**Drag chain link for clinker conveyors**

**Who needs it and why**
- Cement works drag hot clinker along a trough under the cooler with an endless chain. They need replacement strands that last between planned shutdowns.
- The product is one pitch of that chain: a drag chain link with its joint parts. Strands are supplied whole.

**Volume and cost**
- 6,000 pitches a year.
- Works cost of at most €95 per pitch.

**What it must fit**
- Existing sprockets: eight teeth, 228.6 mm chain pitch under tension, teeth 152 mm wide, round seats of 31.75 mm radius.
- Existing troughs: 450 mm clear width, with flat wear strips below.

**Targets**
- Working pull of 156 kN without permanent bending, in worn-in joints too.
- Sweep at least 350 mm of the trough's width.
- At most 18 kg per pitch, so that one fitter can lift it.
- Two years of continuous running.
- One joint opened and closed in 15 minutes with hand tools. No flame or welding is allowed in the pit.

**Duty and environment**
- Dry, sharp clinker; chain temperature up to 250 °C.
- Day and night running at up to 0.1 m/s. Oil binds the dust into grinding paste, so no lubrication.
- The chain wanders and rubs along the trough's walls. This must not loosen a joint.

**Standards**
- No public chain standard governs the fit; the sprocket does.

**Our shop and suppliers**
- We make heavy conveyor equipment, with plate cutting, welding, machining, forging, a foundry and heat treatment.
- We buy bar, wire goods, fasteners, bearings, hardfacing, sintered parts and rubber parts from regular suppliers.

---

**What the pull and the clinker ask for**

The brief gives 156 kN, so each side of the link carries 78 kN. An eight-tooth sprocket turns each joint through 360/8 = 45 degrees. The joint runs dry and slowly in grit, so I want few pieces, thick sections and hard steel. A bush or roller would add cost and another gap for dust, and at 0.1 m/s a plain pin joint will do.

**One casting for every pitch**

Straight sidebars are the first candidate. They carry almost pure tension: a bar 10 mm thick and 63.5 mm high would see 78,000/635 = 123 MPa. But straight bars need alternate inner and outer links, so two patterns and two spares. The other candidate is an offset link, narrow in front and wide behind, so that each link takes the next one between its rear bosses. One pattern then makes the whole strand. I choose it and pay for the offset in bending.

A fabricated link of plate, tube and scraper wings loses on wear. It needs many welds, and ordinary weld metal stays softer than the steel around it, just where the clinker rubs. A forging could be strong enough, but its dies don't form a relieved cross bore. At 6,000 a year, sand casting gives the curved sidebars, the hollow front and the guards in one piece.

The sprocket's seat settles the height. The back of the crossbar, which I call the barrel, is a half round of 31.75 mm radius, so the link is 63.5 mm high. The front is hollowed to a 42 mm radius, with 3 mm lips above and below, so that it holds a layer of clinker that takes some of the rubbing.

Across the trough, the sizes add up from the middle. The barrel is 270 mm long. The next link's bosses stand 276 mm apart, which leaves 6 mm of side play at mid-height and about 8 mm at the sliding faces because of the draft. Two 42 mm bosses bring the width to 360 mm. Guards standing 23 mm beyond each boss make it 406 mm, which leaves 22 mm to each wall of a centred chain.

The sidebars are 26 mm thick and swing outward by 29 mm at 27 degrees, with 120 mm bend radii. After draft and edge rounding the section is about 1,608 mm², so plain tension is 78,000/1,608 = 49 MPa. With the pull in the middle of the boss, the narrow end of the sidebar has a lever of 159 − 122 = 37 mm. That adds 78,000 × 37/6,630 = 435 MPa, about 480 MPa in all. The pin's grip in the bosses shifts this lever, so I want strain gauges on a first link. Alloy steel 42CrMo4 at 45 HRC yields at about 1,200 MPa.

**A pin that bends more as the joint wears in**

Shear is no trouble: 156,000/(2 × 1,134) = 69 MPa. Bending decides the pin. In a new joint the pull sits near the barrel's ends, close to the bosses. As the bore wears in, the pressure evens out and its centre moves inward. The bosses wear too: at first they support the pin at their inner edges, later at mid-width. In a plain bore each half of the pull would end up 67.5 mm from the centreline, 91.5 mm from the middle of the boss. Even in a 38 mm pin that gives 78,000 × 91.5/5,387 = 1,325 MPa, past yield.

So I relieve the middle of the bore to 44 mm over 140 mm, which leaves a land about 61 mm long at each end. I take each half pull at 102.5 mm from the centreline, a little inboard of the land's middle. The lever falls to 35.5 mm while the bosses carry the pin at their inner edges, and to 56.5 mm once they carry it at mid-width. There a 38 mm pin sees 78,000 × 56.5/5,387 = 820 MPa, or about 845 MPa with the barrel pushed fully to one side. With the barrel there, a 31.75 mm pin would do in new bosses, at 935 MPa, but in worn ones it would reach about 1,450 MPa and bend; a 35 mm pin would reach 1,080 MPa, with little to spare. I take 38 mm bright bar in 42CrMo4, hardened right through to 45 HRC.

The barrel bore is 39.25 mm and the boss holes are 38.25 mm. The close boss holes hold the pin's ends square, and the turning is meant to happen on the long lands, at 78,000/(60.9 × 38) = 34 MPa, rather than in the short bosses at about 50 MPa. The pull takes up 0.625 mm of play in one bore and 0.125 mm in the other, so I set the bore centres at 227.85 mm for a taut pitch of 228.6 mm.

So thick a pin leaves less steel around it. The bosses keep 12.6 mm round their holes and see 78,000/1,060 = 74 MPa in plain tension. The barrel keeps 12.1 mm at the lands and 9.75 mm at the relief, or 7.7 mm under the panel. If each half pull, acting from the middle of the boss, passes only through the walls above and below one land, they see 78,000/1,477 + 78,000 × 54.5/14,990 = 336 MPa. If a single sprocket tooth pressed the whole pull along one line of the barrel's back, the relieved wall would bend as a ring, at 6 × 0.24 × 1,026 × 26.9/9.75² = 418 MPa. Both are well below yield, but the strain gauges must also show the peaks at the barrel's ends.

**Locking it without threads or flame**

A nut would fill with dust and seize, and a welded or riveted pin needs cutting out. I put a head on one end and a soft cross pin, the keeper, through the other.

The head is 50 mm across and 15 mm thick, with two flats 42 mm apart. It sits in a 43 mm slot between a 13 mm wing in front and a lug behind. The link's round ends are centred 3.5 mm beyond the pin's axis, so that the lug is 13.75 mm thick at mid-height; with 10.25 mm its upper and lower edges would be too sharp to round well. With 0.5 mm clear on each side, the pin turns about 2 degrees each way before the head's corners touch. An equal slot at the far end shields the keeper and leaves it open from above and below for a hammer and drift.

The keeper is a T-headed cotter in soft C10C, so that its split legs can be spread with a chisel. Thirty rolled splines keep it from rattling in a 10 mm hole. If the pin backs out, the keeper meets the boss; the total end float is 2 mm.

**Making the three pieces**

The link's mould splits at mid-height, with 1 degree of draft, and cores form the bores and the scoop. The relief stays as cast; only the lands, boss holes and slots need machining. The sliding faces stay as cast. After quenching and tempering, the boss holes are ground in line. A panel 126 by 24 mm and 3 mm deep in the top takes a casting mark.

The cost aim decides the pin's process. Turned from 50 mm bar, it would take about 6.1 kg of steel. Hot upsetting the head from 38 mm bar takes about 3.6 kg. The head uses 26 mm of bar, less than one diameter, so it upsets without buckling. The 0.25 mm of play in the bosses lets the shank stay at bar size, straightened but not ground. The keeper is cold headed from wire, trimmed, slit and splined.

Bright bar and wire are bought in; there are no bought mechanisms.

**Closing a joint**

The pin goes in from the side, so the joint must first be clear of the trough's walls. The fitter lays the link flat on blocks, sets the next barrel between its bosses and passes the pin through all three bores with its flats upright. He drives the keeper down to its head, backs the head up and spreads the legs from below. To open the joint he closes the legs, drives the keeper out and draws the pin. Each closing takes a new keeper.

**Check against the brief**

- **Pull:** to be tested. At 156 kN the sidebar sees about 480 MPa and the pin, in a worn-in bore and worn bosses, about 845 MPa, against about 1,200 MPa cold and somewhat less at 250 °C. The pin's figure holds as long as the bosses carry it no farther out than mid-width.
- **Sprocket:** met in the drawn sizes. Taut pitch is 228.6 mm and the seat radius 31.75 mm. About 199 mm is clear between the barrel's end fillets for the 152 mm teeth, and the joint swings past 45 degrees, as the boss ends reach 35 mm from the pin and the next sidebars flare only beyond 50 mm. The as-cast barrel has no clearance in the seat, so its tolerance must still be set.
- **Trough and sweep:** met, at 406 mm, between the 350 mm to be swept and the 450 mm clear width.
- **Mass:** met, at 15.9 kg against 18 kg.
- **250 °C, dry:** met in the choice of materials; 42CrMo4 at 45 HRC is tempered at some 400 °C, so it stays hard, all three pieces are steel and none needs oil.
- **Two years' life:** to be tested, once fatigue of pin and sidebar is worked out from the strand's length, which the buyer must give. Joints must be replaced before pin and lands together wear 2.4 mm; then the relief bears and the pull moves inward. The keeper's spread legs end about 6 mm above the link's underside, so the underside may not wear farther than that.
- **15-minute joint:** to be tested. Keeper and pin need only hand tools, but the joint must first be clear of the trough's walls; the buyer must say where the chain can be slackened and lifted out.
- **Rubbing on the walls:** to be tested over the two years. When new, at the ends of the pin's float, the head stays 6 mm inside the guards, but the tail only 1 mm. Once the guards wear, the tail rubs too; it has 9.9 mm of steel outside the keeper's hole.
- **€95:** not costed. One link pattern, as-cast sliding faces, an upset pin and no bush serve it. Casting, heat treatment and machining must be priced, and capacity checked, for 6,000 a year.

Three weak spots remain. A jam at about 220 kN, or less when hot, can bend a worn-in pin, so the buyer must be asked to limit the drive's torque to 180 kN of chain pull. The pin then sees 975 MPa, which its yield at 250 °C must be shown to exceed. The keeper's head is 10.2 mm wide over a 10 mm hole, so it first seats on about 0.1 mm at each side and has to bed in; it must be made wider before release. And the offset costs far more stress than straight bars would; that is the price of a single casting.

design.py (build123d, millimetres) builds the pieces and their assembly, and ends with product, the parts list, where each made piece names the folder of its shop programs. Its other words: bodies: what moves as one, the first standing still; joins: how the copies of a body hold; order: each copy with the way it comes from, and how far; set: formed after fitting; part_of: the larger machine; yearly: how many are made in a year; spec: the ratings, loads, sizes and flows of such a product; tolerances: datums, sizes and fits that matter, by piece.

FILE: design.py
"""One pitch of a cast steel drag chain: link, locked pin and splined keeper."""

from math import radians, sqrt, tan

from build123d import *


# Link: origin in the middle of the barrel's bore, pin end toward +y, widths at the parting plane z = 0
PITCH = 228.6  # of the taut chain
HEIGHT = 63.5
BARREL = 270
GAP = 276
WIDTH = 406  # over wings and lugs
WALL = 26
BOSS = 42
BEND_ANGLE, BEND_R = 27, 120  # the sidebar's S, at half pitch
NOSE, LIP, SCOOP_R = 45, 3, 42
WING, WING_R, WING_TIP_R = 13, 16, 4
SLOT, SLOT_R = 43, 1.5  # between wing and lug, for the pin's head or the keeper
END_SHIFT = 3.5  # of the round ends beyond the pin's axis, for a thick lug
BLEND_R = 10  # barrel into sidebar
EDGE_R, RIM_R = 3, 1  # long edges; the scoop's rim
PANEL_L, PANEL_W, PANEL_DEPTH, PANEL_R, PANEL_AT = 126, 24, 3, 2, -17.5
BARREL_BORE = 39.25  # turns on the 38 mm pin of the link ahead
BOSS_BORE = 38.25  # close, so that the bosses hold the loaded pin's ends square and still
BOSS_CHAMFER = 0.75  # clears the pin's neck
RELIEF_D, RELIEF_L, RELIEF_ANGLE = 44, 140, 30  # keeps the pull near the bosses as the joint wears in
DRAFT, PANEL_DRAFT = 1, 5

# Pin: origin under the head, shank toward -z
PIN_D, PIN_L = 38, 382
HEAD_D, HEAD_H, HEAD_R = 50, 15, 1
HEAD_FLATS = 42  # they lock the pin in the slot
FLAT_CHAMFER = 0.75  # clears the slot's corners
TAIL_CHAMFER = 2
NECK_R, CROSS_HOLE_D = 0.6, 10
END_FLOAT = 2  # outlasts machining and what the straightened link is still off

# Keeper, a splined T-head cotter: origin on the pin's axis, head toward +z
KEEPER_D = 9.7
TEE_L, TEE_W, TEE_H = 16, 10.2, 4  # its head
SPLINES, SPLINE_D, SPLINE_L, SPLINE_LEAD = 30, 10.02, 8, 1  # against rattling; drawn plain at their mean diameter
LEG_AT, LEG_L, LEG_R, LEG_ANGLE, SLIT = -17.75, 8, 2, 25, 1.5  # the split end, spread under the pin

LINK_STEEL = "alloy steel 42CrMo4"
PIN_STEEL = "alloy steel 42CrMo4"
KEEPER_STEEL = "cold-heading steel C10C"
WORKING_PULL = 156000  # N

CENTRES = PITCH - (BARREL_BORE - PIN_D) / 2 - (BOSS_BORE - PIN_D) / 2  # the pull takes up the play in both bores
ROUND = HEIGHT / 2
INSIDE = BARREL / 2 - WALL
SCOOP_AT = -NOSE - sqrt(SCOOP_R**2 - (ROUND - LIP) ** 2)
LAND_AT = (BARREL + RELIEF_L) / 4
SEAT = GAP / 2 + BOSS
HEAD_AT = SEAT + END_FLOAT / 2
CROSS_HOLE_AT = 2 * SEAT + END_FLOAT + TEE_W / 2


def make_sidebar():
    """The right sidebar, with boss, wing and lug still in one block."""
    run = (GAP / 2 - INSIDE) / tan(radians(BEND_ANGLE))
    inner_bend = [(INSIDE, (CENTRES - run) / 2), (GAP / 2, (CENTRES + run) / 2)]
    outer_bend = [(x + WALL, y - WALL * tan(radians(BEND_ANGLE / 2))) for x, y in inner_bend]
    wing, end = CENTRES - SLOT / 2 - WING, CENTRES + HEIGHT
    wing_root, wing_tip = (GAP / 2 + WALL, wing), (WIDTH / 2, wing)
    with BuildPart() as sidebar:
        with BuildSketch() as plan:
            Polygon((INSIDE, -HEIGHT), (BARREL / 2, -HEIGHT), *outer_bend, wing_root, wing_tip,
                    (WIDTH / 2, end), (GAP / 2, end), *inner_bend[::-1], align=None)
            for corners, radius in ((inner_bend + outer_bend, BEND_R), ([wing_root], WING_R), ([wing_tip], WING_TIP_R)):
                fillet([plan.vertices().sort_by_distance(corner)[0] for corner in corners], radius)
        extrude(amount=ROUND + EDGE_R)
        draft(sidebar.faces().sort_by(Axis.Z)[1:-1], Plane.XY, DRAFT)
        mirror(about=Plane.XY)
        with BuildSketch(Plane.YZ):
            SlotCenterPoint((0, 0), (CENTRES + END_SHIFT, 0), HEIGHT)
        extrude(amount=WIDTH, mode=Mode.INTERSECT)
        rim = sidebar.faces().filter_by(Plane.XY) + sidebar.faces().filter_by(GeomType.CYLINDER)
        fillet(rim.edges().filter_by(Axis.X, reverse=True), EDGE_R)
    return sidebar.part


def make_blend():
    """The fillet between the barrel's back and the right sidebar; it runs out toward both sliding faces."""
    wall = INSIDE + ROUND * tan(radians(DRAFT))
    with BuildPart() as blend:
        with BuildSketch():
            with Locations((wall - BLEND_R, 0)):
                Rectangle(BLEND_R + EDGE_R / 2, ROUND + BLEND_R, align=Align.MIN)
            with Locations((wall - BLEND_R, ROUND + BLEND_R)):
                Circle(BLEND_R, mode=Mode.SUBTRACT)
        revolve(axis=Axis.X)
        split(bisect_by=Plane.XZ, keep=Keep.BOTTOM)
        for side in (1, -1):
            split(bisect_by=Plane((wall, 0, side * (ROUND - EDGE_R)), z_dir=(1, 0, -side)))
    return blend.part


def make_body():
    """The link without its holes."""
    with BuildPart() as body:
        add([make_sidebar(), make_blend()])
        mirror(about=Plane.YZ)

        # Barrel: round at the back for the sprocket, hollow in front to push the clinker
        with BuildSketch(Plane.YZ):
            SlotCenterPoint((-ROUND, 0), (0, 0), HEIGHT)
        extrude(amount=INSIDE + WALL / 2, both=True)
        with BuildSketch(Plane.YZ):
            with Locations((-NOSE, 0)):
                Rectangle(HEIGHT, 2 * HEIGHT, align=(Align.MAX, Align.CENTER))
            with Locations((SCOOP_AT, 0)):
                Circle(SCOOP_R)
        extrude(amount=BARREL, both=True, mode=Mode.SUBTRACT)
        fillet(body.edges().filter_by(lambda edge: edge.bounding_box().max.Y < -ROUND), RIM_R)

        # Name panel
        with BuildSketch(Plane.XY.offset(ROUND)):
            with Locations((0, PANEL_AT)):
                SlotOverall(PANEL_L, PANEL_W)
        extrude(amount=-PANEL_DEPTH, taper=PANEL_DRAFT, mode=Mode.SUBTRACT)
        fillet(body.edges(Select.LAST).group_by(Axis.Z)[0], PANEL_R)

        # Slots between wings and lugs
        with BuildSketch():
            with Locations((SEAT, CENTRES)):
                RectangleRounded(BOSS, SLOT, SLOT_R, align=(Align.MIN, Align.CENTER))
            mirror(about=Plane.YZ)
        extrude(amount=HEIGHT, both=True, mode=Mode.SUBTRACT)
        fillet(body.faces().filter_by(Plane.YZ).edges().filter_by(Axis.Y), SLOT_R)
    return body.part


def bore_section(stock=0):
    """Half of the barrel's bore, running out past both ends: two lands and the relief between them."""
    radius, relief = BARREL_BORE / 2 - stock, RELIEF_D / 2
    land = RELIEF_L / 2 + (relief - radius) / tan(radians(RELIEF_ANGLE))
    with BuildSketch() as section:
        Polygon((0, 0), (SEAT, 0), (SEAT, radius), (land, radius), (RELIEF_L / 2, relief), (0, relief), align=None)
        mirror(about=Plane.YZ)
    return section.sketch


def make_link():
    with BuildPart() as link:
        add(make_body())
        revolve(bore_section(), Axis.X, mode=Mode.SUBTRACT)
        with Locations(*[Plane((side * (SEAT + BOSS_CHAMFER), CENTRES, 0), z_dir=(side, 0, 0)) for side in (1, -1)]):
            CounterSinkHole(BOSS_BORE / 2, BOSS_BORE / 2 + 2 * BOSS_CHAMFER, BOSS + 2, 90)
    return link.part


def make_pin():
    shank, head = PIN_D / 2, HEAD_D / 2
    with BuildPart() as pin:
        with BuildSketch(Plane.XZ) as section:
            Polygon((0, -PIN_L), (shank, -PIN_L), (shank, 0), (head, 0), (head, HEAD_H), (0, HEAD_H), align=None)
            chamfer(section.vertices().sort_by_distance((shank, -PIN_L))[0], TAIL_CHAMFER)
            fillet(section.vertices().sort_by_distance((shank, 0))[0], NECK_R)
            fillet(section.vertices().sort_by_distance((head, HEAD_H))[0], HEAD_R)
        revolve()
        Box(2 * HEAD_D, HEAD_FLATS, 3 * PIN_L, mode=Mode.INTERSECT)
        chamfer(pin.faces().filter_by(Plane.XZ).edges().group_by(Axis.Z)[0], FLAT_CHAMFER)
        with Locations(Plane.YZ * Pos(0, -CROSS_HOLE_AT)):
            Hole(CROSS_HOLE_D / 2)
    return pin.part


def keeper_profile():
    """Half of the keeper as headed, as radius and height."""
    shank, splines, head, neck = KEEPER_D / 2, SPLINE_D / 2, TEE_L / 2, PIN_D / 2
    return [(0, LEG_AT - LEG_L), (shank, LEG_AT - LEG_L), (shank, neck - SPLINE_L - SPLINE_LEAD), (splines, neck - SPLINE_L),
            (splines, neck), (head, neck), (head, neck + TEE_H), (0, neck + TEE_H)]


def make_straight_keeper():
    """The keeper before it is fitted."""
    with BuildPart() as keeper:
        with BuildSketch(Plane.XZ):
            Polygon(*keeper_profile(), align=None)
        revolve()
        Box(TEE_W, SLOT, HEIGHT, mode=Mode.INTERSECT)
        with BuildSketch(Plane.XY.offset(LEG_AT)):
            Rectangle(TEE_W, SLIT)
        extrude(amount=-LEG_L, mode=Mode.SUBTRACT)
    return keeper.part


def make_keeper():
    bend = Axis((0, KEEPER_D / 2 + LEG_R, LEG_AT), (1, 0, 0))
    with BuildPart() as keeper:
        add(make_straight_keeper())
        leg = Pos(Z=LEG_L) * keeper.faces().group_by(Axis.Z)[0].sort_by(Axis.Y)[-1]
        bent = (bend.position.Y - leg.center().Y) * radians(LEG_ANGLE)
        split(bisect_by=Plane.XY.offset(LEG_AT))
        revolve(leg, bend, LEG_ANGLE)
        extrude(leg.rotate(bend, LEG_ANGLE), LEG_L - bent)
        mirror(about=Plane.XZ)
    return keeper.part


if __name__ == "__main__":
    assembly = Compound(children=[
        Location((0, 0, ROUND)) * make_link(),  # Link-1
        Location((HEAD_AT, CENTRES, ROUND), (0, 90, 0)) * make_pin(),  # Pin-1
        Location((HEAD_AT - CROSS_HOLE_AT, CENTRES, ROUND)) * make_keeper(),  # Keeper-1
    ])

product = {
    "name": "Cast drag chain link",
    "yearly": 6000,
    "part_of": "clinker drag chain conveyor",
    "pieces": {
        "Link": {"folder": "link", "material": LINK_STEEL, "finish": "cast steel"},
        "Pin": {"folder": "pin", "material": PIN_STEEL, "finish": "steel"},
        "Keeper": {"folder": "keeper", "material": KEEPER_STEEL, "finish": "steel", "set": True},
    },
    # The pin is captive, not fast: it has its end float and, unloaded, turns 2 degrees each way until a flat meets the slot
    "bodies": {"link": ["Link-1", "Pin-1", "Keeper-1"]},
    # The keeper is driven in to its head, and its legs are spread with a chisel.
    "joins": [["Keeper-1", "Pin-1", "press"], ["Keeper-1", "Pin-1", "stake"]],
    # In a strand the next link's barrel is set between the bosses before the pin goes in
    "order": [
        {"put": ["Link-1"]},
        {"put": ["Pin-1"], "from": [1, 0, 0], "travel": WIDTH + 10},
        {"put": ["Keeper-1"], "from": [0, 0, 1], "travel": HEIGHT},
    ],
    "tolerances": {
        "Link": {"datums": [[0, -ROUND / 2, -ROUND], [INSIDE, 0, 0]],
                 "features": [{"at": [side * (GAP + BOSS) / 2, CENTRES, 0], "size": "H10", "position": 0.3} for side in (1, -1)]},
        "Pin": {"features": [{"at": [0, 0, -CROSS_HOLE_AT], "d": CROSS_HOLE_D, "size": "H12"},
                             {"at": [PIN_D / 2, 0, -BOSS / 2], "size": [-0.15, 0.05]}]},
    },
    "spec": {
        "size": [WIDTH, NOSE + CENTRES + END_SHIFT + ROUND, HEIGHT],
        "grams": 15900,
        "celsius": [-20, 250],
        "mates": [
            ["Link-1", "bore for 38 mm chain pin", [BARREL / 2, 0, ROUND], [1, 0, 0]],
            ["Link-1", "barrel for 9 in pitch sprocket", [0, ROUND, ROUND], [0, 1, 0]],
            ["Pin-1", "38 mm chain pin", [GAP / 2, CENTRES, ROUND], [-1, 0, 0]],
        ],
        # The next link's barrel pulls on the pin; once worn in, it bears on the middle of each land.
        "loads": [{"on": "Pin-1", "newtons": WORKING_PULL / 2, "way": [0, 1, 0], "at": [side * LAND_AT, CENTRES, ROUND]} for side in (1, -1)],
    },
}
